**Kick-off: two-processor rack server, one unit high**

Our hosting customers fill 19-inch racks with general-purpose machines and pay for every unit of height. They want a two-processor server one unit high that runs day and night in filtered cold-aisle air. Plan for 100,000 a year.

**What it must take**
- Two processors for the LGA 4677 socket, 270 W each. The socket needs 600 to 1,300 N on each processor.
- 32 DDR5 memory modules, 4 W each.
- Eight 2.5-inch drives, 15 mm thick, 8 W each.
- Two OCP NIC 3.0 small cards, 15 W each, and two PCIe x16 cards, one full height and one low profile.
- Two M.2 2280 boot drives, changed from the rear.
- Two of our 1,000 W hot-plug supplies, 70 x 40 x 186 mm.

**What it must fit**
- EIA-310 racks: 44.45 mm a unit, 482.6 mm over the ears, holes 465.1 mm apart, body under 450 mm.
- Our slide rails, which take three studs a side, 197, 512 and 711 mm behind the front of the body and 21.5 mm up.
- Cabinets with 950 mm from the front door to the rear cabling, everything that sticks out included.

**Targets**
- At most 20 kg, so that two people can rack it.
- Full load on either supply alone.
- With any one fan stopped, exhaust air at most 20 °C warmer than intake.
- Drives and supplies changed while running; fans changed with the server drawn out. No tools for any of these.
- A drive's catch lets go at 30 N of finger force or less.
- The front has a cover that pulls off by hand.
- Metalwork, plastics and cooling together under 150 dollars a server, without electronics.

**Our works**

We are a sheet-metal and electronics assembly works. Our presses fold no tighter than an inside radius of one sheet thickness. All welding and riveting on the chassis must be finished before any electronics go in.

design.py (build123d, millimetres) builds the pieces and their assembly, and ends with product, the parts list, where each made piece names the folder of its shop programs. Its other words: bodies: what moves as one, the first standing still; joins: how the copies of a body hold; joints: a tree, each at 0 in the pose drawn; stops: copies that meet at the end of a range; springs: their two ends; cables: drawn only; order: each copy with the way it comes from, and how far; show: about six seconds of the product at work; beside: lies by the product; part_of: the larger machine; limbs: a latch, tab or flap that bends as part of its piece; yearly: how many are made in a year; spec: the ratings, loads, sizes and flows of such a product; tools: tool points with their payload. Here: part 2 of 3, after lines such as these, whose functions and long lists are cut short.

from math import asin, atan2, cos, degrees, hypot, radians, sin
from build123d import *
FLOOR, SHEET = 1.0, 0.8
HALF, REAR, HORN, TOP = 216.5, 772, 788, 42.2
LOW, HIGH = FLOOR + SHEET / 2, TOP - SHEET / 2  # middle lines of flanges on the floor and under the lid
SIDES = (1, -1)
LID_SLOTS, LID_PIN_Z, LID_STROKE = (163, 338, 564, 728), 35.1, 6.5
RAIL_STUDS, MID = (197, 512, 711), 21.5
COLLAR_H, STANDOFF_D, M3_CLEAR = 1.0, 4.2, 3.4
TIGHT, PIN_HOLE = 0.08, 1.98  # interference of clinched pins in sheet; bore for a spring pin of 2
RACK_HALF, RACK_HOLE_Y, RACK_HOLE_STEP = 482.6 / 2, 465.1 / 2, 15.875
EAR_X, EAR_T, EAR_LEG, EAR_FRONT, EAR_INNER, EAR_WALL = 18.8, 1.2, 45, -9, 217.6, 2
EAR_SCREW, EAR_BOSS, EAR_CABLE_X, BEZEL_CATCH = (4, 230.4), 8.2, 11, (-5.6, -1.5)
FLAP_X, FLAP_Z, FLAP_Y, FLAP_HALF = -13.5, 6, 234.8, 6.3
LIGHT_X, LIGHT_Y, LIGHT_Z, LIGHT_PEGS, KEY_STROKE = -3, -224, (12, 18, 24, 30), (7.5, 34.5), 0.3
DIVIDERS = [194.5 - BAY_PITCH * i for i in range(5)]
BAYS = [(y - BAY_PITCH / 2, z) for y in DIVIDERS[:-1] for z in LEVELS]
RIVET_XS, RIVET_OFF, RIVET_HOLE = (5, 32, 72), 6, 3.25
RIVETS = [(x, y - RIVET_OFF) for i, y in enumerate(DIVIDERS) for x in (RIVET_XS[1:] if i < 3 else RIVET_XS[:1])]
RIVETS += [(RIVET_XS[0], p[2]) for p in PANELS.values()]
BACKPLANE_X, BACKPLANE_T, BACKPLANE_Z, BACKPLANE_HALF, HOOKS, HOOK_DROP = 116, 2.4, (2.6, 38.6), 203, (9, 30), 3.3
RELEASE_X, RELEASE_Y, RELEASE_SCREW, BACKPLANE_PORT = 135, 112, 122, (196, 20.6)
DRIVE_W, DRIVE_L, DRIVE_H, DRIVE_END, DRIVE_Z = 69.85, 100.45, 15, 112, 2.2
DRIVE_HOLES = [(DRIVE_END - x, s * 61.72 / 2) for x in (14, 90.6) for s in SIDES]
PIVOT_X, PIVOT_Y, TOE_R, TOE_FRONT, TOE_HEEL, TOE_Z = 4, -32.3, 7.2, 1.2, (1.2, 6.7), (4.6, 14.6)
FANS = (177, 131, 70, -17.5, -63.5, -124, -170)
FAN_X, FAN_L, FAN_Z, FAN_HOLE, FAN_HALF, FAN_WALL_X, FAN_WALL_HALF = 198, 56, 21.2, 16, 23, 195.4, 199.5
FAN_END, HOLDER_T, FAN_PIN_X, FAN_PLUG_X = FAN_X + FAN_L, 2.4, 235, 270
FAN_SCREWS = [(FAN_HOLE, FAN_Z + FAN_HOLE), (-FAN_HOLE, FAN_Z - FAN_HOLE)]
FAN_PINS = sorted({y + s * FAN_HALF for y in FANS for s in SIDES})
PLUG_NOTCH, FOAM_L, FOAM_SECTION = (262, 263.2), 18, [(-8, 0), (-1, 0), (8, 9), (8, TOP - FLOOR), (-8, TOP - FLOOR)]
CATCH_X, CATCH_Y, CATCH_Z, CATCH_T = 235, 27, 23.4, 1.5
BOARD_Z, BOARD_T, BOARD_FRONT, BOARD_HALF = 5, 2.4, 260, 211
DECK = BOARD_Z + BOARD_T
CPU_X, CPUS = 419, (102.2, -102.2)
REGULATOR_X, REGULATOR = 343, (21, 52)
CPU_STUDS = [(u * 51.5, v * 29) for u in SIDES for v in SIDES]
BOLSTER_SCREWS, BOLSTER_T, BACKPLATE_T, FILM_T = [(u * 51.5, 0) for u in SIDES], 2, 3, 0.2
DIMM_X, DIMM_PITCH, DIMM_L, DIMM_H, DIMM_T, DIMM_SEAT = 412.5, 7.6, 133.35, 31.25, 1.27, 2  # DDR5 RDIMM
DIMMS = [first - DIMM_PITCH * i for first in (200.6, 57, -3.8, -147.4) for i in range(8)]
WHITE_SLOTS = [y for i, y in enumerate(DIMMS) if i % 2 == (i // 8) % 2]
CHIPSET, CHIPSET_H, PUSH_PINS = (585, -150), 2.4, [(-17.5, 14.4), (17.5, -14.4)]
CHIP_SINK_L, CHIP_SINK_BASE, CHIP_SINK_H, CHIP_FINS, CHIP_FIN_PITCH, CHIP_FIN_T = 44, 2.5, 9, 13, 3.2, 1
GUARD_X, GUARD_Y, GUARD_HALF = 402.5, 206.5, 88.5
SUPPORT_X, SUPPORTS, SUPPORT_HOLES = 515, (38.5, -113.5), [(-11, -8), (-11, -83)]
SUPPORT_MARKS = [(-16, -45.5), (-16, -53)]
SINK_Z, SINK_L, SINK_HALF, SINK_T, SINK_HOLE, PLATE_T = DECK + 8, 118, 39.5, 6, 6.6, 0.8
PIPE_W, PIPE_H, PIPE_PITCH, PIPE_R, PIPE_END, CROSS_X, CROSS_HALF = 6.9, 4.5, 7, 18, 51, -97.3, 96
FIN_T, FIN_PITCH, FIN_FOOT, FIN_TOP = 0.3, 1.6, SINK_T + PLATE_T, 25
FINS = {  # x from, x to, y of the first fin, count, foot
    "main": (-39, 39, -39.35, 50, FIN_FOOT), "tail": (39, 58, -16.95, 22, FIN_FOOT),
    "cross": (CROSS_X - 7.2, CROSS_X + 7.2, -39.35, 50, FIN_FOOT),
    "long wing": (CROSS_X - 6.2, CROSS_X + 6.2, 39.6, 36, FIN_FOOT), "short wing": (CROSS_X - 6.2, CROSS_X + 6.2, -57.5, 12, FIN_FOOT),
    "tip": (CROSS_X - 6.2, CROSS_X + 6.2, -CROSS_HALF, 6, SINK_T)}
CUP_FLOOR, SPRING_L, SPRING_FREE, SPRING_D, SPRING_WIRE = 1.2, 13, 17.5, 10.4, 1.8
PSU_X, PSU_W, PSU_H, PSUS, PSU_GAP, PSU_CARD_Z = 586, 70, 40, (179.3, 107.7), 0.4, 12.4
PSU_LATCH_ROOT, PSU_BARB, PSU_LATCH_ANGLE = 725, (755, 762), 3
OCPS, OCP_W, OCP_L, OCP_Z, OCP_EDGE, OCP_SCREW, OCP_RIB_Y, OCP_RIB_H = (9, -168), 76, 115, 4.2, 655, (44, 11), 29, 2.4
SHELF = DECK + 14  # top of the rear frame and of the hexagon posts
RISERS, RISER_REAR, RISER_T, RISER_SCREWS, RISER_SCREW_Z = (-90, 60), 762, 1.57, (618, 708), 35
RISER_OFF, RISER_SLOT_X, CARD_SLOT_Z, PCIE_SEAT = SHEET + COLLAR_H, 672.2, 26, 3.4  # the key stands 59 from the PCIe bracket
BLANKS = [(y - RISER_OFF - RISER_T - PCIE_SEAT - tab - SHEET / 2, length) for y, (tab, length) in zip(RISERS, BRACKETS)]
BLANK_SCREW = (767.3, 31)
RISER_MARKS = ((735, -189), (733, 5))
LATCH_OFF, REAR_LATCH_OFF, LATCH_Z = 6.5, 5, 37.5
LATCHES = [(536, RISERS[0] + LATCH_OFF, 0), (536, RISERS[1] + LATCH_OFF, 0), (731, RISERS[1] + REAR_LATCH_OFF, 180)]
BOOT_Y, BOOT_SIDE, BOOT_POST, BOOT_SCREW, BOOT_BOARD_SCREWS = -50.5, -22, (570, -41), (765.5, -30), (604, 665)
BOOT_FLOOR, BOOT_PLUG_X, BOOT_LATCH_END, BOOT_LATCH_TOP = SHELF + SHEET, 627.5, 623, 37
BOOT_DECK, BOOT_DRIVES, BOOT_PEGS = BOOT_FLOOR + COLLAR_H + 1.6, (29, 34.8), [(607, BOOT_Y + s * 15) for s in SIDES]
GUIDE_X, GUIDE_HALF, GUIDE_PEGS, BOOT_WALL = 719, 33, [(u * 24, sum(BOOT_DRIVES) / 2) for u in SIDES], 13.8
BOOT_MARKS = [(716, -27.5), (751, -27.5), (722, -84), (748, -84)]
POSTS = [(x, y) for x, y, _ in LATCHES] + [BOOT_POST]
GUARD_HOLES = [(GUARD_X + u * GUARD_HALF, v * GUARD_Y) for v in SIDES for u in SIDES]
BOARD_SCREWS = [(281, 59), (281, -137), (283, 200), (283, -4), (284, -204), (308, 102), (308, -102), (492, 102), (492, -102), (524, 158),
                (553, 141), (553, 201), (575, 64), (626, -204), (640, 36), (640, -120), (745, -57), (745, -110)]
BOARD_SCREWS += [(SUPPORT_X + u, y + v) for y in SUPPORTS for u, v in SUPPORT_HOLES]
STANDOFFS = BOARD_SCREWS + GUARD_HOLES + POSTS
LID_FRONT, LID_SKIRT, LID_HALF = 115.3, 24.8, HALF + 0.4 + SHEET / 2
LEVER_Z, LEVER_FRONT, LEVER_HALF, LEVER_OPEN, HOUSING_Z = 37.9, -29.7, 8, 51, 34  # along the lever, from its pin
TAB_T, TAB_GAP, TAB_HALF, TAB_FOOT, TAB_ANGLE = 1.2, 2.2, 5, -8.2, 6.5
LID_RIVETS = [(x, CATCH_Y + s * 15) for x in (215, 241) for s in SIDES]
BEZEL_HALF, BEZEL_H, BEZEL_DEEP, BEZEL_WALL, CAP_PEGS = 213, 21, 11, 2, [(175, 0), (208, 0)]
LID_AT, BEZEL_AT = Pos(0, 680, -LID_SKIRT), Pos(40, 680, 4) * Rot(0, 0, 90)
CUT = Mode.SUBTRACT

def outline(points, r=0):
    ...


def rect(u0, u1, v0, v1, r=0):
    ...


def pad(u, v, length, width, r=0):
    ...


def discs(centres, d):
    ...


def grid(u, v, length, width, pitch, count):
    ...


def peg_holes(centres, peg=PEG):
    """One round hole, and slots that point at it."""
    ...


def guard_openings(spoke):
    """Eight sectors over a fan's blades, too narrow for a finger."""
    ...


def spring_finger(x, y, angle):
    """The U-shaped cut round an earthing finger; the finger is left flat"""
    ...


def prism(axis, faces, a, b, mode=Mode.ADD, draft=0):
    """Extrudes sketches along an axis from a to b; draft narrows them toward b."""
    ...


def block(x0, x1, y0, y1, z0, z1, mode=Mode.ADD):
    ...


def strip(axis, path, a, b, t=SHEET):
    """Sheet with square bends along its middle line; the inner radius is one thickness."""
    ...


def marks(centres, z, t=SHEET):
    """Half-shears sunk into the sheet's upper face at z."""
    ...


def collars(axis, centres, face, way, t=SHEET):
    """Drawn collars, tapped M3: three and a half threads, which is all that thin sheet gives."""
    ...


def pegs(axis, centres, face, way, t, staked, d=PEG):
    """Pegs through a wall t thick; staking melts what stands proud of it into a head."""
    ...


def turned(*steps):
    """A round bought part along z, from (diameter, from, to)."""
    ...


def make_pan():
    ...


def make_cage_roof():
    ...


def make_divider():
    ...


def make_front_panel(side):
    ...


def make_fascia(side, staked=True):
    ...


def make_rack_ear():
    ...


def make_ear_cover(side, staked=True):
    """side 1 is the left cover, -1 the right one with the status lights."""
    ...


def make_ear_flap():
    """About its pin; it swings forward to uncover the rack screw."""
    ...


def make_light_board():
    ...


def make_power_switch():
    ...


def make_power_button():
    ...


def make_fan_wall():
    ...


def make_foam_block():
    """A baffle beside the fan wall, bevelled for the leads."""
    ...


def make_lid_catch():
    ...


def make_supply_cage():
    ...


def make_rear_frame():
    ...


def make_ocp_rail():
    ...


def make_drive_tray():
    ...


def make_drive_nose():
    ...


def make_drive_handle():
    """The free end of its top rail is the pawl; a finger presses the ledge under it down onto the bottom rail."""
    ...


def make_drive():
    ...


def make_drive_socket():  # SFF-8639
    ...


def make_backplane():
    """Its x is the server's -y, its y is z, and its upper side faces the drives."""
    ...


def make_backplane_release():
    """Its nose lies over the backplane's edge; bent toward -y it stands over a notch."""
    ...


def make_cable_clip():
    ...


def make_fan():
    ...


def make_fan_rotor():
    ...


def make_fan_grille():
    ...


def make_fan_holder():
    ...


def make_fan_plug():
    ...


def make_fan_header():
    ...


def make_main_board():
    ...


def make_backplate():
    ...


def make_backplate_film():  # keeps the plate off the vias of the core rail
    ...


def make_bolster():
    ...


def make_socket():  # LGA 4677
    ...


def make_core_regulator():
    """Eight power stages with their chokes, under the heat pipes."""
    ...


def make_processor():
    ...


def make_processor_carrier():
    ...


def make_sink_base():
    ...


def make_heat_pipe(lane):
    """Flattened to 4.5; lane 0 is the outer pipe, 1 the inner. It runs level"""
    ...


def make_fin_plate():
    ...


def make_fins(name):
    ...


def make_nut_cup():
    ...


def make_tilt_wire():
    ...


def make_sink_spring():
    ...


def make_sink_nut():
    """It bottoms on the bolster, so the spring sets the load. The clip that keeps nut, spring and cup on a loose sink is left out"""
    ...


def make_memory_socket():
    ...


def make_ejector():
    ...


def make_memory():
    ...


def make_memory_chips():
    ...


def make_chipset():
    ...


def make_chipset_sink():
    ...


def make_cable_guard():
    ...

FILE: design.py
def make_card_support():
    foot = DECK + SHEET / 2
    with BuildPart() as p:
        strip("y", [(-17, foot), (0, foot), (0, HIGH - 1.2)], -98, 0)
        strip("y", [(0, 30), (0, HIGH), (-21, HIGH)], -59, -39)
        for a, b in ((-73, -61), (-98, -89)):
            strip("y", [(0, 30), (0, HIGH), (20, HIGH)], a, b)
        block(9, 20, -98, -61, TOP - SHEET, TOP)
        prism("x", [rect(a, a + 28, 12, 36, 2) for a in (-94, -63, -32)], -1, 1, CUT)
        prism("z", discs(SUPPORT_HOLES, 3.6), DECK, DECK + SHEET, CUT)
        marks(SUPPORT_MARKS, TOP)
    return p.part

# Risers
def make_riser_cage(n):
    y, tab, x = RISERS[n] - SHEET / 2, BLANKS[n][0] + SHEET, RISER_REAR - SHEET / 2
    edge = ([(516, -106.5), (552, -106.5), (571, -121), (604, -121), (680, -211), (752, -211), (752, -203.5), (x - 1.2, -203.5)],
            [(516, 44.5), (553, 44.5), (581, 30.5), (603, 30.5), (675, -17), (x - 1.2, -17)])[n]
    with BuildPart() as p:
        with BuildSketch(Plane.XY.offset(TOP - SHEET)) as plate:
            Polygon(*edge, (x - 1.2, y - 1.2), (529, y - 1.2), (529, y + 11), (520, y + 11), (520, y - 1.2), (516, y - 1.2), align=None)
            fillet([v for v in plate.vertices() if (v.X, v.Y) in edge[:5]], 8)
        extrude(amount=SHEET)
        strip("x", [(y - 6, HIGH), (y, HIGH), (y, SHELF + 1.6)], 530.5, (x - 1.5, 720)[n])
        strip("x", [(y - 6, HIGH), (y, HIGH), (y, SHELF + 1.6)], 744, x - 1.5)  # backs the tip of the slot blank
        for at, across, _ in LATCHES[:1] if n == 0 else LATCHES[1:]:
            strip("x", [(y, 30), (y, SHELF + SHEET / 2), (y + 11.4, SHELF + SHEET / 2)], at - 5.5, at + 5.5)
            block(min(at, 715), at + 5.5, y - SHEET / 2, y + SHEET / 2, SHELF + 1.6, 30)
            prism("z", discs([(at, across)], 3.6), SHELF, SHELF + SHEET, CUT)
        strip("y", [(x - 6, HIGH), (x, HIGH), (x, SHELF)], tab + 1.2, y - 2.4)
        strip("z", [(x, tab + 6), (x, tab), (REAR, tab)], SHELF + 1, 39)
        prism("x", rect(tab + 8, y - 9, 25, 37.1), x - 1, x + 1, CUT)  # for the card's ports
        first, rows = ((-123, 15), (28, 7))[n]
        holes = [f for j in range(rows) for f in grid(691, first - 5.5 * j, 2.2, 3.7, (3.65, 0), (min(11, max(6, 5 + j)), 1))]
        holes += [spring_finger(746, (-115, 30)[n] - 15.5 * j, 45) for j in range((6, 3)[n])]
        holes += grid(757.6, tab + 5, 1.6, 2.2, (0, 4), (1, int((y - tab - 8) / 4)))
        holes += [pad(728, -110, 15, 20, 7), pad(746, -100, 15, 3.5)] if n == 0 else [rect(721.2, 741, 33, y + 5, 3)]
        prism("z", holes, TOP - SHEET, TOP, CUT)
        marks([RISER_MARKS[n]], TOP)
        collars("y", [(at, RISER_SCREW_Z) for at in RISER_SCREWS], y - SHEET / 2, -1)
        collars("y", [BLANK_SCREW], tab + SHEET / 2, 1)
    return p.part


def make_slot_blank(n):
    (y, length), x = BLANKS[n], RISER_REAR - 1.5 * SHEET
    with BuildPart() as p:
        strip("z", [(x, y - SHEET / 2 + length), (x, y), (REAR - 0.5, y)], BLANK_SCREW[1] - 9.21, BLANK_SCREW[1] + 9.21)
        prism("x", grid(y + 11.5, BLANK_SCREW[1] - 4.2, 3, 3, (4.2, 4.2), (int((length - 26) / 4.2), 3)), x - 1, x + 1, CUT)
        prism("y", discs([BLANK_SCREW], 3.6), y - 1, y + 1, CUT)
    return p.part


def make_riser_board():
    """Its y is the server's z. PCIe x16 card edge"""
    tip, shoulder, a, b = DECK + PCIE_SEAT, 19.4, RISER_SLOT_X - 42.15, RISER_SLOT_X + 42.15
    with BuildPart() as p:
        prism("z", outline([(612, shoulder), (a, shoulder), (a, tip), (b, tip), (b, shoulder), (720.5, shoulder), (720.5, 40), (612, 40)]), 0, RISER_T)
        prism("z", [pad(b - 12.15, tip, 1.9, 16.8)] + discs([(x, RISER_SCREW_Z) for x in RISER_SCREWS], 3.4), 0, RISER_T, CUT)
    return p.part


def make_pcie_socket():
    with BuildPart() as p:
        prism("z", pad(0, 0, 89, 7.5), 0, 11)
        prism("z", [rect(-42.3, 29.15, -0.85, 0.85), rect(30.85, 42.3, -0.85, 0.85)], PCIE_SEAT, 11, CUT)
    return p.part


def make_latch_screw():
    """A thumbscrew with an eye for the wing, on z = 0."""
    eye = LATCH_Z - SHELF - SHEET
    with BuildPart() as p:
        add(turned((3, -5.5, 0), (7, 0, eye - 6)))
        prism("x", outline([(-3.2, eye - 6), (3.2, eye - 6), (5.5, eye - 1.5), (2, eye - 1.5), (2, eye + 1), (1, eye + 2), (-1.5, eye + 2), (-1.5, eye + 4), (-3.2, eye + 4)]), -1.5, 1.5)
        prism("x", discs([(0, eye)], PIN_HOLE), -2, 2, CUT)
    return p.part


def make_latch_wing():
    """About its pin; folded up, it is the screw's key."""
    with BuildPart() as p:
        half = [(1.7, 2.6), (1.7, 0), (4.6, 0), (4.6, 6), (9.5, 8), (9.5, 17), (6.5, 20)]
        prism("z", outline(half + [(-x, y) for x, y in half[::-1]]), -1.5, 1.5)
        for s in SIDES:
            prism("x", discs([(0, 0)], 4.4), s * 1.7, s * 4.6)
        prism("x", discs([(0, 0)], PIN_HOLE), -5, 5, CUT)
    return p.part


def make_post():
    with BuildPart() as p:
        with BuildSketch():
            RegularPolygon(2.75, 6, major_radius=False)
        extrude(amount=SHELF - DECK)
        prism("z", discs([(0, 0)], 3), -6, 0)
        prism("z", discs([(0, 0)], 3), SHELF - DECK - 7, SHELF - DECK, CUT)
    return p.part


# Boot module
def make_boot_tray():
    y, z = BOOT_SIDE - SHEET / 2, SHELF + SHEET / 2
    with BuildPart() as p:
        strip("x", [(y - 6, z), (y, z), (y, TOP - SHEET)], 578, REAR)
        prism("z", [outline([(578, y - 2), (578, -88.5), (757, -88.5), (757, -79), (REAR, -79), (REAR, y - 2)]), pad(BOOT_POST[0] + 3, BOOT_POST[1], 24, 19, 9)], SHELF, BOOT_FLOOR)
        prism("z", discs([BOOT_POST, BOOT_SCREW], 3.6) + peg_holes(BOOT_PEGS, 2), SHELF, BOOT_FLOOR, CUT)
        collars("z", [(x, BOOT_Y) for x in BOOT_BOARD_SCREWS], BOOT_FLOOR, 1)
    return p.part


def make_boot_cage():
    low, high, y = BOOT_FLOOR + SHEET / 2, HIGH - SHEET, BOOT_WALL + SHEET / 2
    with BuildPart() as p:
        strip("x", [(BOOT_Y + v, z) for v, z in ((-22, low), (-y, low), (-y, high), (y, high), (y, low), (22, low))], 638, 758)
        prism("y", peg_holes([(GUIDE_X + u, z) for u, z in GUIDE_PEGS]), BOOT_Y - 22, BOOT_Y + 22, CUT)
        windows = [rect(a, b, BOOT_Y - 9.5, BOOT_Y + 9.5, 1) for a, b in ((659, 693), (700, 722), (729, 745))]
        prism("z", windows + discs([(643, BOOT_Y + 9), (643, BOOT_Y - 9), (653, BOOT_Y)], 2.6), high - 1, high + 1, CUT)
    return p.part


def make_boot_guide(staked=True):
    (low, high), inner = BOOT_DRIVES, 10
    with BuildPart() as p:
        prism("y", rect(-GUIDE_HALF, GUIDE_HALF, low - 2.4, high + 2.4), BOOT_WALL, inner, draft=1)
        half = [(GUIDE_HALF, 1.8), (GUIDE_HALF - 4, 0.6)]
        groove = half + [(-x, z) for x, z in half[::-1]]
        prism("y", [Pos(0, z) * outline(groove + [(x, -v) for x, v in groove[::-1]]) for z in BOOT_DRIVES], inner, 11.3, CUT)
        pegs("y", GUIDE_PEGS, BOOT_WALL, 1, SHEET, staked)
    return p.part


def make_boot_cover():
    x = REAR + 2.6
    with BuildPart() as p:
        prism("z", outline([(711, BOOT_SIDE), (711, -33), (746, -33), (746, -69), (716, -69), (716, -88.5), (757, -88.5), (757, -79), (x - 1.2, -79), (x - 1.2, BOOT_SIDE)]), TOP - SHEET, TOP)
        strip("y", [(x - 5, HIGH), (x, HIGH), (x, SHELF)], -79, BOOT_SIDE)
        prism("x", [rect(BOOT_Y - 11.2, BOOT_Y + 11.2, BOOT_DRIVES[0] - 2.8, BOOT_DRIVES[1] + 2.8)] + grid(-33, 26.5, 3.6, 3.6, (5, 5), (2, 3)) + grid(-73, 26.5, 3.6, 3.6, (5, 5), (2, 3)), x - 1, x + 1, CUT)
        prism("z", discs([BOOT_SCREW], 7) + [spring_finger(731, -75.5, 0), spring_finger(757, -73, 0)] + discs([(756, -37), (752, -62)], 2.4), TOP - SHEET, TOP, CUT)
        marks(BOOT_MARKS, TOP)
    return p.part


def make_boot_board():
    with BuildPart() as p:
        prism("z", rect(598, 684, BOOT_Y - 11.5, BOOT_Y + 11.5, 1), 0, 1.6)
        prism("z", discs([(x, BOOT_Y) for x in BOOT_BOARD_SCREWS], 3.4), 0, 1.6, CUT)
    return p.part


def make_boot_latch(staked=True):
    """A bridge over the boot board's nose, with the finger tab by which the module is lifted. It has no catch: two screws hold the module"""
    top, middle = BOOT_LATCH_TOP, BOOT_LATCH_END - 15.5
    with BuildPart() as p:
        for s in SIDES:
            prism("z", pad(middle, BOOT_Y + s * 15, 31, 2.6), top - 2, BOOT_FLOOR, draft=0.6)
        prism("z", [pad(middle, BOOT_Y, 31, 32.6), rect(571, 593, BOOT_Y - 9.5, BOOT_Y + 2.5, 2)], top - 2, top)
        prism("z", outline([(599, BOOT_Y - 12), (615, BOOT_Y - 12), (615, BOOT_Y + 4), (607, BOOT_Y + 12), (599, BOOT_Y + 12)]), top - 2, top, CUT)
        prism("z", rect(571, 574, BOOT_Y - 7.5, BOOT_Y + 0.5), top, top + 2.5)
        ribs = [rect(573, 593, BOOT_Y + v, BOOT_Y + v + 1.6) for v in (-9.5, 0.9)] + [rect(592, 594, BOOT_Y - 15, BOOT_Y + 15)]
        prism("z", ribs, top - 2, top - 6.5, draft=0.6)
        pegs("z", BOOT_PEGS, BOOT_FLOOR, -1, SHEET, staked, 2)
    return p.part


def make_boot_socket():
    with BuildPart() as p:
        block(672, 682, BOOT_Y - 11.4, BOOT_Y + 11.4, BOOT_DECK, 38)
        prism("x", [pad(BOOT_Y, z, 20.1, 0.95) for z in BOOT_DRIVES], 678, 682, CUT)
        prism("x", [pad(BOOT_Y, z, 22, 2.8) for z in BOOT_DRIVES], 682, 681, CUT, 45)
    return p.part


def make_boot_drive():  # M.2 2280
    with BuildPart() as p:
        prism("z", [rect(678, 683, -9.9, 9.9), rect(682, 758, -11, 11)], -0.4, 0.4)
        prism("z", grid(696, 0, 16, 16, (22, 0), (3, 1)), 0.4, 1.8)
    return p.part


def make_boot_tab():
    with BuildPart() as p:
        prism("z", [rect(754, 775, -11, 11), rect(775, 779, -11, 0)], -2.6, 2.6)
        block(754, 758, -11, 11, -0.4, 0.4, CUT)
    return p.part

# Supplies and rear cards
def make_supply():
    side, top = PSU_W / 2, FLOOR + PSU_H
    with BuildPart() as p:
        block(PSU_X, REAR, -side, side, FLOOR, top)
        prism("x", pad(-2, PSU_CARD_Z, 50, 1.6), PSU_X - 11, PSU_X)
        block(742, REAR - 1, 1 - side, 41 - side, FLOOR + 0.8, top, CUT)
        prism("x", [Pos(21 - side, 0) * f for f in guard_openings(1.4)], REAR - 1, REAR, CUT)
        block(PSU_LATCH_ROOT, REAR, side - 3.3, side, MID - 6, MID + 6, CUT)
        prism("x", outline([(11, MID - 12.125), (23.3, MID - 12.125), (27.3, MID - 8), (27.3, MID + 8), (23.3, MID + 12.125), (11, MID + 12.125)]), REAR - 18, REAR, CUT)  # C14
        for y, z, length in ((17.15, MID - 7, 12), (17.15, MID + 7, 12), (21.15, MID, 15)):
            prism("x", pad(y, z, 4, 2), REAR - 18, REAR - 18 + length)
    return p.part

def make_supply_fan():
    with BuildPart() as p:
        block(742, REAR - 1, 1 - PSU_W / 2, 41 - PSU_W / 2, FLOOR + 0.8, FLOOR + PSU_H)
    return p.part


def make_supply_handle():
    a, b = -PSU_W / 2, 8
    with BuildPart() as p:
        prism("z", rect(REAR - 5, 800, a, b, 4), 2, 7)
        prism("z", [rect(REAR - 6, REAR, a, b), rect(REAR, 790, a + 5, b - 5), rect(794, 797, a + 10, b - 10)], 2, 7, CUT)
    return p.part


def make_supply_latch():
    y, (a, b) = PSU_W / 2 - 0.2, PSU_BARB
    with BuildPart() as p:
        prism("z", outline([(PSU_LATCH_ROOT, y), (a, y), (b - 1, y + 1.7), (b, y + 1.7), (b, y), (777, y), (777, y - 6), (790, y - 6), (790, y - 6.6), (776.4, y - 6.6),
                            (776.4, y - 0.6), (PSU_LATCH_ROOT, y - 0.6)]), MID - 5, MID + 5)
    return p.part


def make_supply_tab():
    y = PSU_W / 2 - 6.2
    with BuildPart() as p:
        prism("z", outline([(788, y + 1), (788, y - 6), (790, y - 8.5), (800, y - 8.5), (802, y - 6), (802, y + 1)]), MID - 7, MID + 7)
        add(make_supply_latch(), mode=CUT)
    return p.part


def make_supply_socket():
    with BuildPart() as p:
        block(563, PSU_X, -30, 26, DECK, DECK + 10)
        prism("x", pad(-2, PSU_CARD_Z, 50.6, 1.8), PSU_X - 12, PSU_X, CUT)
        prism("x", pad(-2, PSU_CARD_Z, 54.6, 5.8), PSU_X, PSU_X - 2, CUT, 45)
    return p.part


def make_ocp_card():  # OCP NIC 3.0, small form factor
    with BuildPart() as p:
        prism("z", [rect(REAR - OCP_L + 8, REAR, -OCP_W / 2, OCP_W / 2), rect(REAR - OCP_L, REAR, -33, 33)], OCP_Z, OCP_Z + 1.57)
        prism("z", grid(700, -24, 50, 1.5, (0, 4), (1, 13)), OCP_Z + 1.57, 17.3)
        block(REAR - 20, REAR, -30, 2, OCP_Z + 1.57, 15)
        block(REAR, REAR + SHEET, -OCP_W / 2 - 2, OCP_SCREW[0] + 4, 3.2, 18.3)
        prism("x", grid(-22, 10.2, 14, 8.4, (16, 0), (2, 1)), REAR - 18, REAR + SHEET, CUT)
        prism("x", grid(7, 8.6, 4, 4, (5.2, 5.2), (6, 2)) + discs([OCP_SCREW], M3_CLEAR), REAR, REAR + SHEET, CUT)
    return p.part


def make_ocp_socket():
    with BuildPart() as p:
        prism("y", outline([(OCP_EDGE - 7, DECK), (OCP_EDGE, DECK), (OCP_EDGE, 2.2), (OCP_EDGE + 9, 2.2), (OCP_EDGE + 9, DECK + 2), (OCP_EDGE - 7, DECK + 2)]), -35, 35)
        prism("x", pad(0, OCP_Z + 0.785, 66.4, 1.8), REAR - OCP_L, OCP_EDGE + 9, CUT)
    return p.part


# Lid and bezel
def make_lid():
    z = TOP + SHEET / 2
    with BuildPart() as p:
        strip("x", [(-LID_HALF, LID_SKIRT), (-LID_HALF, z), (LID_HALF, z), (LID_HALF, LID_SKIRT)], LID_FRONT, REAR)
        vents = grid(520, 84, 4.5, 4, (6, 6.2), (6, 14)) + grid(696, -195, 4.5, 4, (6, 6.2), (6, 12)) + grid(696, -80, 4.5, 4, (6, 6.2), (6, 22))
        half = [(LEVER_FRONT - 12, TAB_HALF + 0.5), (LEVER_FRONT - 0.5, TAB_HALF + 0.5), (LEVER_FRONT - 0.5, LEVER_HALF + 0.5), (7.5, LEVER_HALF + 0.5)]
        window = Pos(CATCH_X, CATCH_Y) * outline(half + [(x, -y) for x, y in half[::-1]])  # with a notch for the finger
        prism("z", vents + [window, pad(700, 118, 10, 9), pad(600, 104, 10, 9)] + discs(LID_RIVETS, RIVET_HOLE), TOP, TOP + SHEET, CUT)
        prism("y", discs([(x - LID_STROKE + 2.2, LID_PIN_Z) for x in LID_SLOTS], 4 - TIGHT), -HALF - 2, HALF + 2, CUT)
    return p.part


def make_lever_housing():  # its floor is the lever's stop
    y, low = LEVER_HALF + 0.9, HOUSING_Z
    with BuildPart() as p:
        strip("x", [(-19.6, HIGH), (-y, HIGH), (-y, low), (y, low), (y, HIGH), (19.6, HIGH)], CATCH_X - 24, CATCH_X + 11)
        block(CATCH_X - 13, CATCH_X + 11, -y - 1, y + 1, low - 1, low + 1.2, CUT)
        prism("z", discs([(x, v - CATCH_Y) for x, v in LID_RIVETS], RIVET_HOLE), TOP - SHEET, TOP, CUT)
        prism("y", discs([(CATCH_X, LEVER_Z)], 2.15), -y - 1, y + 1, CUT)
    return p.part


def make_lid_lever():
    """About its pin. The box under it straddles the pin of the lid catch: its short wall cams the lid back, its long one draws it shut.
    The U-shaped tab at the free end snaps under the lid."""
    top, under, front, half = TOP + SHEET - LEVER_Z, TOP + SHEET - LEVER_Z - 2, LEVER_FRONT, LEVER_HALF
    with BuildPart() as p:
        prism("z", rect(front, 5, -half, half), under, top)
        prism("z", [rect(front + 6.2, 0, s * half, s * (half - 2)) for s in SIDES], under, -2.6, draft=0.6)
        prism("z", rect(-5, 5, -half, half), under, -13, draft=0.6)
        prism("z", rect(-2.7, 2.7, 1.9 - half, half - 1.9), -13, under, CUT, 0.6)
        prism("y", outline([(-2.7, -13), (2.4, -9.5), (6, -9.5), (6, -13)]), -half, half, CUT)
        prism("z", rect(front, front + 2 * TAB_T + TAB_GAP, -TAB_HALF, TAB_HALF), under, TAB_FOOT - TAB_T, draft=0.5)
        prism("z", rect(front, front + TAB_T, -half, half), under, under - 3, draft=0.5)
        prism("z", rect(front + TAB_T, front + TAB_T + TAB_GAP, -half - 1, half + 1), top, TAB_FOOT, CUT, 0.5)
        prism("y", outline([(front + 0.2, under + 0.9), (front - 1.5, under + 0.9), (front - 1.5, under), (front + 0.2, under - 3)]), 0.1 - half, half - 0.1)
        prism("y", discs([(0, 0)], PIN_HOLE), -half, half, CUT)
    return p.part


def make_bezel():
    """Its face looks up; x runs along it."""
    face = BEZEL_DEEP - BEZEL_WALL
    middle = [(36, 60), (65, 70), (75, 95), (100, 105), (110, 125), (130, 135), (140, 150), (155, 160)]
    outer = [(10, 19), (24, 35), (40, 52), (57, 71), (77, 93), (98, 116), (121, 141)]
    with BuildPart() as p:
        prism("z", pad(0, 0, 2 * BEZEL_HALF, 2 * BEZEL_H), 0, BEZEL_DEEP, draft=1)
        prism("z", pad(0, 0, 2 * (BEZEL_HALF - BEZEL_WALL), 2 * (BEZEL_H - BEZEL_WALL)), 0, face, CUT, 1)
        prism("z", pad(0, 0, 59, 17), BEZEL_DEEP, BEZEL_DEEP + 1)
        holes = [pad(0, 0, 48, 7)] + [pad(0, v * 15, 9, 6) for v in SIDES]
        for u in SIDES:
            holes += [outline([(u * x, v * (1.8 + x * 0.033)) for x, v in ((a, -1), (b, -1), (b, 1), (a, 1))]) for a, b in middle]
            for v in SIDES:
                holes += [outline([(u * a, v * 18), (u * b, v * 18), (u * b, v * (11.5 + b * 0.036)), (u * a, v * (11.5 + a * 0.036))]) for a, b in outer]
                holes += [outline([(u * x, v * z) for x, z in ((32, 6.4), (164, 11.6), (164, 14.6), (32, 8.2))])]
        prism("z", holes + [pad(u * 193.5, 0, 13, 18) for u in SIDES], face, BEZEL_DEEP + 1, CUT)
        prism("z", [hole for u in SIDES for hole in peg_holes([(u * x, y) for x, y in CAP_PEGS])], face, BEZEL_DEEP, CUT)
    return p.part


def make_bezel_cap(staked=True):
    with BuildPart() as p:
        half = [(167, 12.5), (186, 12.5), (186, BEZEL_H), (EAR_INNER - 0.4, BEZEL_H)]
        plate = outline(half + [(x, -y) for x, y in half[::-1]])
        prism("z", plate, BEZEL_DEEP, BEZEL_DEEP + 1.5)
        prism("z", plate, BEZEL_DEEP + 1.5, BEZEL_DEEP + 3, draft=60)
        prism("z", pad(193.5, 0, 15, 20), BEZEL_DEEP, BEZEL_DEEP + 3, CUT)
        pegs("z", CAP_PEGS, BEZEL_DEEP, -1, BEZEL_WALL, staked)
        prism("z", rect(EAR_INNER - 1.8, EAR_INNER - 0.4, -4.5, 4.5), BEZEL_DEEP, -4, draft=0.6)
        prism("y", outline([(EAR_INNER - 1, -4), (EAR_INNER + 1.1, -1.4), (EAR_INNER - 1, 0.7)]), -4, 4)  # detent in the ear cover
    return p.part


# Fasteners
def make_screw(length):
    with BuildPart() as p:
        add(turned((3, -length, 0), (5.6, 0, 2.4)))
        chamfer(p.edges().sort_by(Axis.Z)[-1], 1.2)
        prism("z", [pad(0, 0, 2.8, 0.7), pad(0, 0, 0.7, 2.8)], 1, 2.4, CUT)
    return p.part


def make_pin(d, length, tip):
    """The flush head and the groove that the sheet flows into are left out"""
    with BuildPart() as p:
        add(turned((d, 0, length)))
        chamfer(p.edges().sort_by(Axis.Z)[-1], tip)
    return p.part


def make_spring_pin(length):
    with BuildPart() as p:
        add(turned((2, 0, length)))
        chamfer(p.edges().sort_by(Axis.Z)[-1], 0.2)
        prism("z", discs([(0, 0)], 1.2), 0, length, CUT)
    return p.part


def make_push_pin():
    grip = CHIP_SINK_BASE + CHIPSET_H + BOARD_T
    with BuildPart() as p:
        add(turned((6, 0, 6.5)))
        prism("z", discs([(0, 0)], 4.6), 0, 5.5, CUT)
        add(turned((3, -grip, 5.5), (4, -grip - 1.2, -grip)))
        prism("z", discs([(0, 0)], 1.6), -grip - 1.2, 5.5, CUT)
    return p.part


def make_grommet():
    with BuildPart() as p:
        add(turned((8, -1, 0), (6, 0, FLOOR), (8, FLOOR, FLOOR + 1)))
        prism("z", discs([(0, 0)], 3), -1, FLOOR + 1, CUT)
    return p.part


def make_standoff():
    with BuildPart() as p:
        add(turned((STANDOFF_D, 0, BOARD_Z)))
        prism("z", discs([(0, 0)], 3), 0, BOARD_Z, CUT)
    return p.part


if __name__ == "__main__":
    divider, rack_ear, flap, foam, ocp_rail, clip = make_divider(), make_rack_ear(), make_ear_flap(), make_foam_block(), make_ocp_rail(), make_cable_clip()
    tray, nose, handle, drive, drive_socket = make_drive_tray(), make_drive_nose(), make_drive_handle(), make_drive(), make_drive_socket()
    fan, rotor, grille, holder, plug, header = make_fan(), make_fan_rotor(), make_fan_grille(), make_fan_holder(), make_fan_plug(), make_fan_header()
    backplate, bolster, socket, processor, carrier = make_backplate(), make_bolster(), make_socket(), make_processor(), make_processor_carrier()
    regulator, film, guide = make_core_regulator(), make_backplate_film(), make_boot_guide()
    base, plate, cup, wire, spring, nut = make_sink_base(), make_fin_plate(), make_nut_cup(), make_tilt_wire(), make_sink_spring(), make_sink_nut()
    pipes, fins = [make_heat_pipe(lane) for lane in (0, 1)], {name: make_fins(name) for name in FINS}
    memory_socket, ejector, memory, chips = make_memory_socket(), make_ejector(), make_memory(), make_memory_chips()
    guard, support, riser_board, pcie, latch_screw, wing, post = make_cable_guard(), make_card_support(), make_riser_board(), make_pcie_socket(), make_latch_screw(), make_latch_wing(), make_post()
    supply, supply_fan, supply_handle, supply_latch, supply_tab, supply_socket = make_supply(), make_supply_fan(), make_supply_handle(), make_supply_latch(), make_supply_tab(), make_supply_socket()
    ocp_card, ocp_socket, boot_drive, boot_tab, cap = make_ocp_card(), make_ocp_socket(), make_boot_drive(), make_boot_tab(), make_bezel_cap()
    screw = {length: make_screw(length) for length in (4, 6, 8, 60)}
    standoff, floor_pin, stud, lid_pin = make_standoff(), make_pin(3, 14, 1), make_pin(4, 20, 0.5), make_pin(4, 3, 0.6)
    pin = {length: make_spring_pin(length) for length in (10, 12, 18, 20)}
    rivet = turned((5.5, 0, 0.4), (3, -2 * SHEET, 0), (4.5, -2 * SHEET - 0.5, -2 * SHEET))
    wafer_screw, ear_screw = turned((3, -3.5, 0), (5.4, 0, 0.6)), turned((2.5, -8, 0), (5, 0, 0.5))
    rail_stud = turned((5, -FLOOR, 0), (5.6, 0, 1.4), (4, 1.4, 2.6), (7.5, 2.6, 3.4))  # its shoulder keeps the rail off the lid's skirt
    rack_screw = turned((5, -12, -EAR_T), (5.6, -EAR_T, 0), (9.5, 0, 4))
    push_pin = make_push_pin()

    bays = [Pos(0, y, z) for y, z in BAYS]
    fans, cpus, psus, ocps = [Pos(0, y, 0) for y in FANS], [Pos(CPU_X, y, 0) for y in CPUS], [Pos(0, y, 0) for y in PSUS], [Pos(0, y, 0) for y in OCPS]
    sinks, slots = [at * Pos(0, 0, SINK_Z) for at in cpus], [Pos(DIMM_X, y, DECK) for y in DIMMS]
    corners = [at * Pos(x, y, 0) * Rot(0, 0, 0 if y > 0 else 180) for at in cpus for x, y in CPU_STUDS]
    risers = [Pos(0, y - RISER_OFF, 0) * Rot(90, 0, 0) for y in RISERS]
    latches = [Pos(x, y, 0) * Rot(0, 0, turn) for x, y, turn in LATCHES]
    upright, along_x, along_y = Location(Plane((0, 0, 0), (0, -1, 0), (-1, 0, 0))), Rot(0, 90, 0), Rot(-90, 0, 0)

    assembly = Compound(children=[
        Pos() * make_pan(),  # Pan-1
        *[Pos(x, y, 0) * standoff for x, y in STANDOFFS],  # Standoff
        *[Pos(FAN_PIN_X, y, 0) * floor_pin for y in FAN_PINS],  # Fan guide pin
        *[Pos(x, s * HALF, MID) * Rot(-90 * s, 0, 0) * rail_stud for s in SIDES for x in RAIL_STUDS],  # Rail stud
        Pos(EAR_CABLE_X, -HALF, MID) * along_y * make_grommet(),  # Grommet-1
        *[Pos(0, y, 0) * divider for y in DIVIDERS],  # Divider
        Pos() * make_front_panel("left"),  # Left panel-1
        Pos() * make_front_panel("right"),  # Right panel-1
        Pos() * make_fascia("left"),  # Left fascia-1
        Pos() * make_fascia("right"),  # Right fascia-1
        Pos() * make_cage_roof(),  # Cage roof-1
        *[Pos(x, y, TOP + SHEET) * rivet for x, y in RIVETS],  # Roof rivet
        *[Pos(0, 0, MID) * Rot(turn, 0, 0) * rack_ear for turn in (0, 180)],  # Rack ear
        *[Pos(EAR_X, s * RACK_HOLE_Y, MID) * Rot(0, -90, 0) * rack_screw for s in SIDES],  # Rack screw
        Pos() * make_ear_cover(1),  # Left ear cover-1
        Pos() * make_ear_cover(-1),  # Right ear cover-1
        *[Pos(EAR_SCREW[0], s * EAR_SCREW[1], TOP + SHEET) * ear_screw for s in SIDES],  # Ear screw
        *[Pos(FLAP_X, s * FLAP_Y, FLAP_Z) * flap for s in SIDES],  # Ear flap
        *[Pos(FLAP_X, s * FLAP_Y - 6, FLAP_Z) * along_y * pin[12] for s in SIDES],  # Flap pin
        Pos(LIGHT_X, LIGHT_Y, 0) * upright * make_light_board(),  # Light board-1
        Pos(LIGHT_X - 1, LIGHT_Y, LIGHT_Z[-1]) * make_power_switch(),  # Power switch-1
        Pos(LIGHT_X - 1, LIGHT_Y, LIGHT_Z[-1]) * make_power_button(),  # Power button-1
        Pos() * make_fan_wall(),  # Fan wall-1
        *[Pos(FAN_WALL_X + (SHEET + FOAM_L) / 2, s * (FAN_WALL_HALF + 8), FLOOR) * Rot(0, 0, 90 - 90 * s) * foam for s in SIDES],  # Foam block
        Pos(CATCH_X, CATCH_Y, 0) * make_lid_catch(),  # Lid catch-1
        Pos(CATCH_X, CATCH_Y, CATCH_Z - CATCH_T) * make_pin(4, 9, 0.4),  # Catch pin-1
        *[at * clip for at in (Pos(127.5, 162, 0) * Rot(0, 0, 180), Pos(203.5, 18.5, 0))],  # Cable clip
        Pos() * make_supply_cage(),  # Supply cage-1
        Pos() * make_rear_frame(),  # Rear frame-1
        *[at * ocp_rail for at in ocps],  # OCP rail
        Pos(BACKPLANE_X + BACKPLANE_T, 0, 0) * upright * make_backplane(),  # Backplane-1
        *[at * drive_socket for at in bays],  # Drive socket
        Pos() * make_backplane_release(),  # Backplane release-1
        Pos(RELEASE_X, RELEASE_SCREW, 4.25) * screw[4],  # Release screw-1
        *[at * tray for at in bays],  # Drive tray
        *[at * nose for at in bays],  # Drive nose
        *[at * handle for at in bays],  # Drive handle

        *[at * Pos(PIVOT_X, PIVOT_Y, SHEET + 0.1) * pin[18] for at in bays],  # Handle pin
        *[at * drive for at in bays],  # Drive
        *[at * Pos(x, y, DRIVE_Z - SHEET) * Rot(180, 0, 0) * wafer_screw for at in bays for x, y in DRIVE_HOLES],  # Drive screw
        *[at * fan for at in fans],  # Fan
        *[at * Pos(FAN_X + FAN_L / 2, 0, FAN_Z) * Rot(0, 0, turn) * Pos(14.2, 0, 0) * along_x * rotor for at in fans for turn in (180, 0)],  # Fan rotor
        *[at * grille for at in fans],  # Fan grille
        *[at * holder for at in fans],  # Fan holder

        *[at * Pos(FAN_END + HOLDER_T, y, z) * along_x * screw[60] for at in fans for y, z in FAN_SCREWS],  # Fan screw
        *[at * plug for at in fans],  # Fan plug
        *[at * header for at in fans],  # Fan header
        Pos(0, 0, BOARD_Z) * make_main_board(),  # Main board-1
        *[Pos(x, y, DECK + SHEET * (i >= len(BOARD_SCREWS) - 4)) * screw[6] for i, (x, y) in enumerate(BOARD_SCREWS)],  # Board screw
        *[Pos(GUARD_X, s * GUARD_Y, DECK) * guard for s in SIDES],  # Cable guard
        *[Pos(x, y, DECK + 2) * screw[8] for x, y in GUARD_HOLES],  # Guard screw
        *[Pos(SUPPORT_X, y, 0) * support for y in SUPPORTS],  # Card support
        *[Pos(x, y, DECK) * post for x, y in POSTS],  # Post
        *[at * Pos(0, 0, BOARD_Z - FILM_T) * film for at in cpus],  # Backplate film
        *[at * Pos(0, 0, BOARD_Z - FILM_T - BACKPLATE_T) * backplate for at in cpus],  # Backplate
        *[at * Pos(0, 0, BOARD_Z - FILM_T - BACKPLATE_T) * stud for at in corners],  # Socket stud
        *[at * Pos(0, 0, DECK) * bolster for at in cpus],  # Bolster
        *[at * Pos(x, y, DECK + BOLSTER_T) * screw[8] for at in cpus for x, y in BOLSTER_SCREWS],  # Bolster screw
        *[at * Pos(0, 0, DECK) * socket for at in cpus],  # Processor socket
        *[Pos(REGULATOR_X, y, DECK) * regulator for y in CPUS],  # Core regulator
        *[at * Pos(0, 0, DECK) * processor for at in cpus],  # Processor
        *[at * Pos(0, 0, DECK) * carrier for at in cpus],  # Processor carrier
        *[at * base for at in sinks],  # Sink base
        *[at * Pos(0, 0, SINK_T - PIPE_H / 2) * Rot(turn, 0, 0) * pipes[0] for at in sinks for turn in (0, 180)],  # Outer heat pipe
        *[at * Pos(0, 0, SINK_T - PIPE_H / 2) * Rot(turn, 0, 0) * pipes[1] for at in sinks for turn in (0, 180)],  # Inner heat pipe
        *[at * Pos(0, 0, SINK_T) * plate for at in sinks],  # Fin plate
        *[at * fins["main"] for at in sinks],  # Main fins
        *[at * fins["tail"] for at in sinks],  # Tail fins
        *[at * fins["cross"] for at in sinks],  # Cross fins
        *[at * fins["long wing"] for at in sinks],  # Long wing fins
        *[at * fins["short wing"] for at in sinks],  # Short wing fins
        *[at * fins["tip"] for at in sinks],  # Tip fins
        *[at * Pos(0, 0, SINK_Z + FIN_FOOT) * cup for at in corners],  # Nut cup
        *[at * Pos(0, 0, SINK_Z) * wire for at in corners],  # Tilt wire
        *[at * Pos(0, 0, SINK_Z + FIN_FOOT + CUP_FLOOR) * spring for at in corners],  # Sink spring
        *[at * Pos(0, 0, DECK + BOLSTER_T) * nut for at in corners],  # Sink nut
        *[at * memory_socket for at in slots],  # Memory socket
        *[Pos(DIMM_X + s * 68.9, y, DECK) * ejector for y in WHITE_SLOTS for s in SIDES],  # Ejector
        *[at * memory for at in slots],  # Memory
        *[at * chips for at in slots],  # Memory chips
        Pos(*CHIPSET, DECK) * make_chipset(),  # Chipset-1
        Pos(*CHIPSET, DECK + CHIPSET_H) * make_chipset_sink(),  # Chipset sink-1
        *[Pos(*CHIPSET, DECK + CHIPSET_H + CHIP_SINK_BASE) * Pos(x, y, 0) * push_pin for x, y in PUSH_PINS],  # Push pin
        *[Pos(RISER_SLOT_X, y - RISER_OFF - RISER_T / 2, DECK) * pcie for y in RISERS],  # Riser socket
        Pos() * make_riser_cage(0),  # Wide riser cage-1
        Pos() * make_riser_cage(1),  # Narrow riser cage-1
        *[at * riser_board for at in risers],  # Riser board
        *[at * Pos(RISER_SLOT_X, CARD_SLOT_Z, RISER_T) * pcie for at in risers],  # Card socket
        *[at * Pos(x, RISER_SCREW_Z, RISER_T) * screw[4] for at in risers for x in RISER_SCREWS],  # Riser screw
        Pos() * make_slot_blank(0),  # Long blank-1
        Pos() * make_slot_blank(1),  # Short blank-1
        *[Pos(BLANK_SCREW[0], y - SHEET / 2, BLANK_SCREW[1]) * Rot(90, 0, 0) * screw[4] for y, _ in BLANKS],  # Blank screw
        *[at * Pos(0, 0, SHELF + SHEET) * latch_screw for at in latches],  # Latch screw
        *[at * Pos(0, 0, LATCH_Z) * wing for at in latches],  # Latch wing
        *[at * Pos(-5, 0, LATCH_Z) * along_x * pin[10] for at in latches],  # Wing pin
        Pos() * make_boot_tray(),  # Boot tray-1
        Pos() * make_boot_cage(),  # Boot cage-1
        *[Pos(GUIDE_X, BOOT_Y, 0) * Rot(0, 0, turn) * guide for turn in (0, 180)],  # Boot guide
        Pos() * make_boot_cover(),  # Boot cover-1
        Pos(0, 0, BOOT_FLOOR + COLLAR_H) * make_boot_board(),  # Boot board-1
        Pos() * make_boot_socket(),  # Boot socket-1
        Pos() * make_boot_latch(),  # Boot latch-1
        *[at * screw[4] for at in (*(Pos(x, BOOT_Y, BOOT_DECK) for x in BOOT_BOARD_SCREWS), Pos(*BOOT_POST, BOOT_FLOOR), Pos(*BOOT_SCREW, BOOT_FLOOR))],  # Boot screw
        *[Pos(0, BOOT_Y, z) * boot_drive for z in BOOT_DRIVES],  # Boot drive
        *[Pos(0, BOOT_Y, z) * boot_tab for z in BOOT_DRIVES],  # Boot drive tab
        *[at * ocp_socket for at in ocps],  # OCP socket
        *[at * ocp_card for at in ocps],  # OCP card
        *[at * Pos(REAR + SHEET, *OCP_SCREW) * along_x * screw[4] for at in ocps],  # OCP screw
        *[at * supply_socket for at in psus],  # Supply socket
        *[at * supply for at in psus],  # Supply
        *[at * supply_fan for at in psus],  # Supply fan
        *[at * supply_handle for at in psus],  # Supply handle
        *[at * supply_latch for at in psus],  # Supply latch
        *[at * supply_tab for at in psus],  # Supply tab
        LID_AT * make_lid(),  # Lid-1
        *[LID_AT * Pos(x - LID_STROKE + 2.2, s * (LID_HALF + SHEET / 2), LID_PIN_Z) * Rot(90 * s, 0, 0) * lid_pin for s in SIDES for x in LID_SLOTS],  # Lid pin
        LID_AT * Pos(0, CATCH_Y, 0) * make_lever_housing(),  # Lever housing-1
        *[LID_AT * Pos(x, y, TOP + SHEET) * rivet for x, y in LID_RIVETS],  # Lid rivet
        LID_AT * Pos(CATCH_X, CATCH_Y, LEVER_Z) * make_lid_lever(),  # Lid lever-1
        LID_AT * Pos(CATCH_X, CATCH_Y - 10, LEVER_Z) * along_y * pin[20],  # Lever pin-1
        BEZEL_AT * make_bezel(),  # Bezel-1
        *[BEZEL_AT * Rot(0, 0, turn) * cap for turn in (0, 180)],  # Bezel cap
    ])


# The product
STEEL, BLACK, BLUE, RED, GREEN = "zinc steel", "#1c1c1e plastic", "#5a74d8 plastic", "#7d2440 plastic", "#2f7a2c plastic"
BAY, FAN, CPU, SLOT, PAIR = range(1, len(BAYS) + 1), range(1, len(FANS) + 1), (1, 2), range(1, len(DIMMS) + 1), (1, 2)
FIN_NAMES = [f"{name.capitalize()} fins" for name in FINS]
FAN_UNIT, SUPPLY_UNIT = "fan 40 x 56 counter-rotating 12 V 18 W 32 CFM 1100 Pa", "hot-plug power supply 1000 W, 230 V to 12 V, with fuse and C14 inlet"
MEMORY_UNIT, SLOT_UNIT, BOOT_UNIT = "DDR5 RDIMM 4 W", "DDR5 DIMM socket with ejector clips", "hot-plug M.2 2280 drive 480 GB 4 W"
SWITCH_UNIT = "illuminated tactile switch 4.6 x 4.6, green"


def made(names, material, finish, **more):
    return {name: {"folder": name.lower().replace(" ", "_"), "material": material, "finish": finish, **more} for name in names}


def bought(unit, material, finish, grams, **more):
    return {"bought": unit, "material": material, "finish": finish, "grams": grams, **more}


def thread(male, d, pitch, a, b):
    return {"male": male, "d": d, "pitch": pitch, "from": [0, 0, a], "to": [0, 0, b]}


def copies(name, count, group=1):
    """The copies of a piece, or those of the group-th lot of `count`."""
    return [f"{name}-{(group - 1) * count + i + 1}" for i in range(count)]


def put(names, way=(0, 0, 1), travel=60):
    return {"put": [names] if isinstance(names, str) else names, "from": list(way), "travel": travel}


def cable(d, *through, on="frame"):
    return {"d": d, "finish": "black rubber", "through": [[on, list(at), list(way)] for at, way in through]}


def group(name, *steps):
    return {"group": name, "steps": list(steps)}


UP, DOWN, FRONT, BACK, LEFT, RIGHT = (0, 0, 1), (0, 0, -1), (-1, 0, 0), (1, 0, 0), (0, 1, 0), (0, -1, 0)
CAGES, SLOT_BLANKS, EAR_COVERS = ("Wide riser cage-1", "Narrow riser cage-1"), ("Long blank-1", "Short blank-1"), ("Left ear cover-1", "Right ear cover-1")
SUPPLY_PARTS = ("Supply", "Supply fan", "Supply handle", "Supply latch", "Supply tab")

pieces = {
    **made(["Pan", "Divider", "Left panel", "Right panel", "Cage roof", "Rack ear", "Fan wall", "Lid catch", "Supply cage", "Rear frame", "OCP rail", "Drive tray",
            "Drive nose", "Fan grille", "Card support", "Bolster", "Wide riser cage", "Narrow riser cage", "Long blank", "Short blank", "Boot tray",
            "Boot cage", "Boot cover", "Lid", "Lever housing"], "galvanised steel DX51D", STEEL),
    **made(["Backplate"], "structural steel S355", STEEL),
    **made(["Backplate film"], "PC V0", BLACK),
    **made(["Left ear cover", "Ear flap", "Fan holder", "Cable guard", "Processor carrier", "Lid lever", "Bezel"], "PC-ABS V0", BLACK),
    **made(["Left fascia", "Right fascia", "Right ear cover", "Boot guide"], "PC-ABS V0", BLACK, set=True),
    **made(["Backplane release"], "PC-ABS V0", BLUE),
    **made(["Boot latch"], "PC-ABS V0", BLUE, set=True),
    **made(["Bezel cap"], "PC-ABS V0", "#b9bbbd plastic", set=True),
    **made(["Nut cup", "Drive handle"], "PBT-GF30 V0", BLACK),
    **made(["Latch wing"], "PBT-GF30 V0", BLUE),
    **made(["Foam block"], "foam", "#3c3c3e foam"),
    **made(["Main board", "Backplane", "Riser board", "Boot board", "Light board"], "FR4", GREEN),
    **made(["Sink base", "Chipset sink"], "aluminium 6063-T6", "nickel"),
    **made(["Fin plate", *FIN_NAMES], "aluminium 1050-H14", "nickel"),
    **made(["Tilt wire"], "stainless steel 304", "stainless steel"),
    **made(["Sink spring"], "spring steel", "steel"),
    **{name: {"bought": f"ISO7045 M3x{length}"} for name, length in {"Release screw": 4, "Board screw": 6, "Guard screw": 8, "Bolster screw": 8,
                                                                    "Riser screw": 4, "Blank screw": 4, "Boot screw": 4, "OCP screw": 4}.items()},
    **{name: bought(f"ISO 8752 spring pin 2 x {length}", "spring steel", "blackened steel", 0.2) for name, length in {"Flap pin": 12, "Handle pin": 18, "Wing pin": 10, "Lever pin": 20}.items()},
    **{name: bought("flat-head tubular rivet 3 x 3.5", "steel", STEEL, 0.2, set=True) for name in ("Roof rivet", "Lid rivet")},
    "Fan screw": bought("pan-head fan screw M3 x 60 with nylon patch", "steel", STEEL, 3.4, threads=[thread(True, 3, 0.5, -45, -60)]),
    "Standoff": {"bought": "STANDOFF M3x5"},
    "Socket stud": {"bought": "STUD M4x20"},
    "Fan guide pin": bought("self-clinching pilot pin 3 x 14", "steel", STEEL, 0.8),
    "Catch pin": bought("self-clinching pilot pin 4 x 9", "steel", STEEL, 0.9),
    "Lid pin": bought("self-clinching pilot pin 4 x 3", "steel", STEEL, 0.3),
    "Rail stud": bought("self-clinching keyhole stud 4", "steel", "blackened steel", 0.7),
    "Rack screw": bought("captive panel screw M5 with press-in ferrule", "steel", "blackened steel", 4, threads=[thread(True, 5, 0.8, -EAR_T, -12)], hosted=True),
    "Ear screw": bought("wafer-head screw for plastics 2.5 x 8", "steel", STEEL, 0.4, threads=[thread(True, 2.5, -1, 0, -8)]),
    "Drive screw": bought("wafer-head screw M3 x 3.5, thread lock", "steel", STEEL, 0.3, threads=[thread(True, 3, 0.5, 0, -3.5)]),
    "Post": bought("hexagon spacer M3 x 14, male and female", "steel", STEEL, 2.5, threads=[thread(True, 3, 0.5, 0, -6), thread(False, 3, 0.5, 14, 7)]),
    "Latch screw": bought("eye thumbscrew M3", "steel", STEEL, 3.5, threads=[thread(True, 3, 0.5, 0, -5.5)]),
    "Sink nut": bought("T30 sleeve nut M4 for LGA 4677", "steel", "stainless steel", 6, threads=[thread(False, 4, 0.7, 0, 17)]),
    "Push pin": bought("sprung push pin 3", "PA6", "#d8d8d4 plastic", 0.4, flexible=True),
    "Grommet": bought("grommet 3 x 6 x 1", "EPDM rubber", "black rubber", 0.1),
    "Power switch": bought(SWITCH_UNIT, "PA6 V0", BLACK, 0.1),
    "Power button": bought(SWITCH_UNIT, "PC", "#5fd080 plastic", 0.05),
    "Cable clip": bought("self-adhesive cable clip", "PA6", "#d0d0cc plastic", 1),
    "Drive": bought("2.5 inch solid-state drive 15 mm, 12 V 8 W", "aluminium", "#55585c paint", 160, threads=[
        {"male": False, "d": 3, "pitch": 0.5, "from": [x, y, DRIVE_Z], "to": [x, y, DRIVE_Z + 4]} for x, y in DRIVE_HOLES]),
    "Drive socket": bought("SFF-8639 drive receptacle", "PBT-GF30 V0", BLACK, 3),
    "Fan": bought(FAN_UNIT, "PBT-GF30 V0", "#2a2a2c plastic", 70),
    "Fan rotor": bought(FAN_UNIT, "PBT-GF30 V0", BLACK, 15),
    "Fan plug": bought("blind-mate fan plug 6-pin, float 1", "PA6 V0", RED, 2),
    "Fan header": bought("blind-mate fan header 6-pin", "PA6 V0", BLACK, 1),
    "Processor socket": bought("LGA 4677 socket", "PPS-GF40", BLACK, 35),
    "Core regulator": bought("multi-phase power module 12 V to 1.8 V 160 A", "epoxy", "#3a3a3c plastic", 25),
    "Processor": bought("server processor 270 W", "copper", "nickel", 110),
    "Outer heat pipe": bought("heat pipe 6 x 220, flattened", "copper", "copper", 22),
    "Inner heat pipe": bought("heat pipe 6 x 230, flattened", "copper", "copper", 23),
    "Memory socket": bought(SLOT_UNIT, "PA6-GF30 V0", BLACK, 9),
    "Ejector": bought(SLOT_UNIT, "PA6-GF30 V0", "#9a9c98 plastic", 0.3),
    "Memory": bought(MEMORY_UNIT, "FR4", "#4f9a34 plastic", 11),
    "Memory chips": bought(MEMORY_UNIT, "epoxy", "#0c120c plastic", 9),
    "Chipset": bought("chipset BGA 11 W", "epoxy", BLACK, 3),
    **{name: bought("PCIe x16 slot connector", "PA6-GF30 V0", BLACK, 8) for name in ("Riser socket", "Card socket")},
    "Boot socket": bought("stacked M.2 connector", "PA6-GF30 V0", BLACK, 3),
    "Boot drive": bought(BOOT_UNIT, "FR4", "#5fae44 plastic", 8),
    "Boot drive tab": bought(BOOT_UNIT, "PC-ABS V0", RED, 2),
    "OCP socket": bought("OCP 4C+ straddle connector", "PA6-GF30 V0", BLACK, 6),
    "OCP card": bought("OCP NIC 3.0 card 15 W", "FR4", "#3a3c3e paint", 110),
    "Supply socket": bought("card-edge power connector 100 A", "PA6-GF30 V0", BLACK, 20),
    "Supply": bought(SUPPLY_UNIT, "steel", STEEL, 780),
    "Supply fan": bought(SUPPLY_UNIT, "PBT-GF30 V0", "#4a4a4c plastic", 45),
    "Supply handle": bought(SUPPLY_UNIT, "PC-ABS V0", BLACK, 4),
    "Supply latch": bought(SUPPLY_UNIT, "stainless spring steel 301", "stainless steel", 4, flexible=True),
    "Supply tab": bought(SUPPLY_UNIT, "PC-ABS V0", RED, 2),
}

bodies, joins, joints, stops, limbs = {"frame": []}, [], [], [], []


def join(how, names, to):
    joins.extend([name, to, how] for name in ([names] if isinstance(names, str) else names))


def joint(name, kind, on, parts, at, axis, span=None, stop=(), **more):
    bodies[name] = parts
    joints.append({"name": name, "type": kind, "on": on, "moves": name, "at": list(at), "axis": list(axis), **({"range": span} if span else {}), **more})
    stops.extend({"joint": name, "at": value, "between": [a, b]} for value, a, b in stop)


join("press", copies("Standoff", len(STANDOFFS)) + copies("Fan guide pin", len(FAN_PINS)) + copies("Rail stud", 6), "Pan-1")
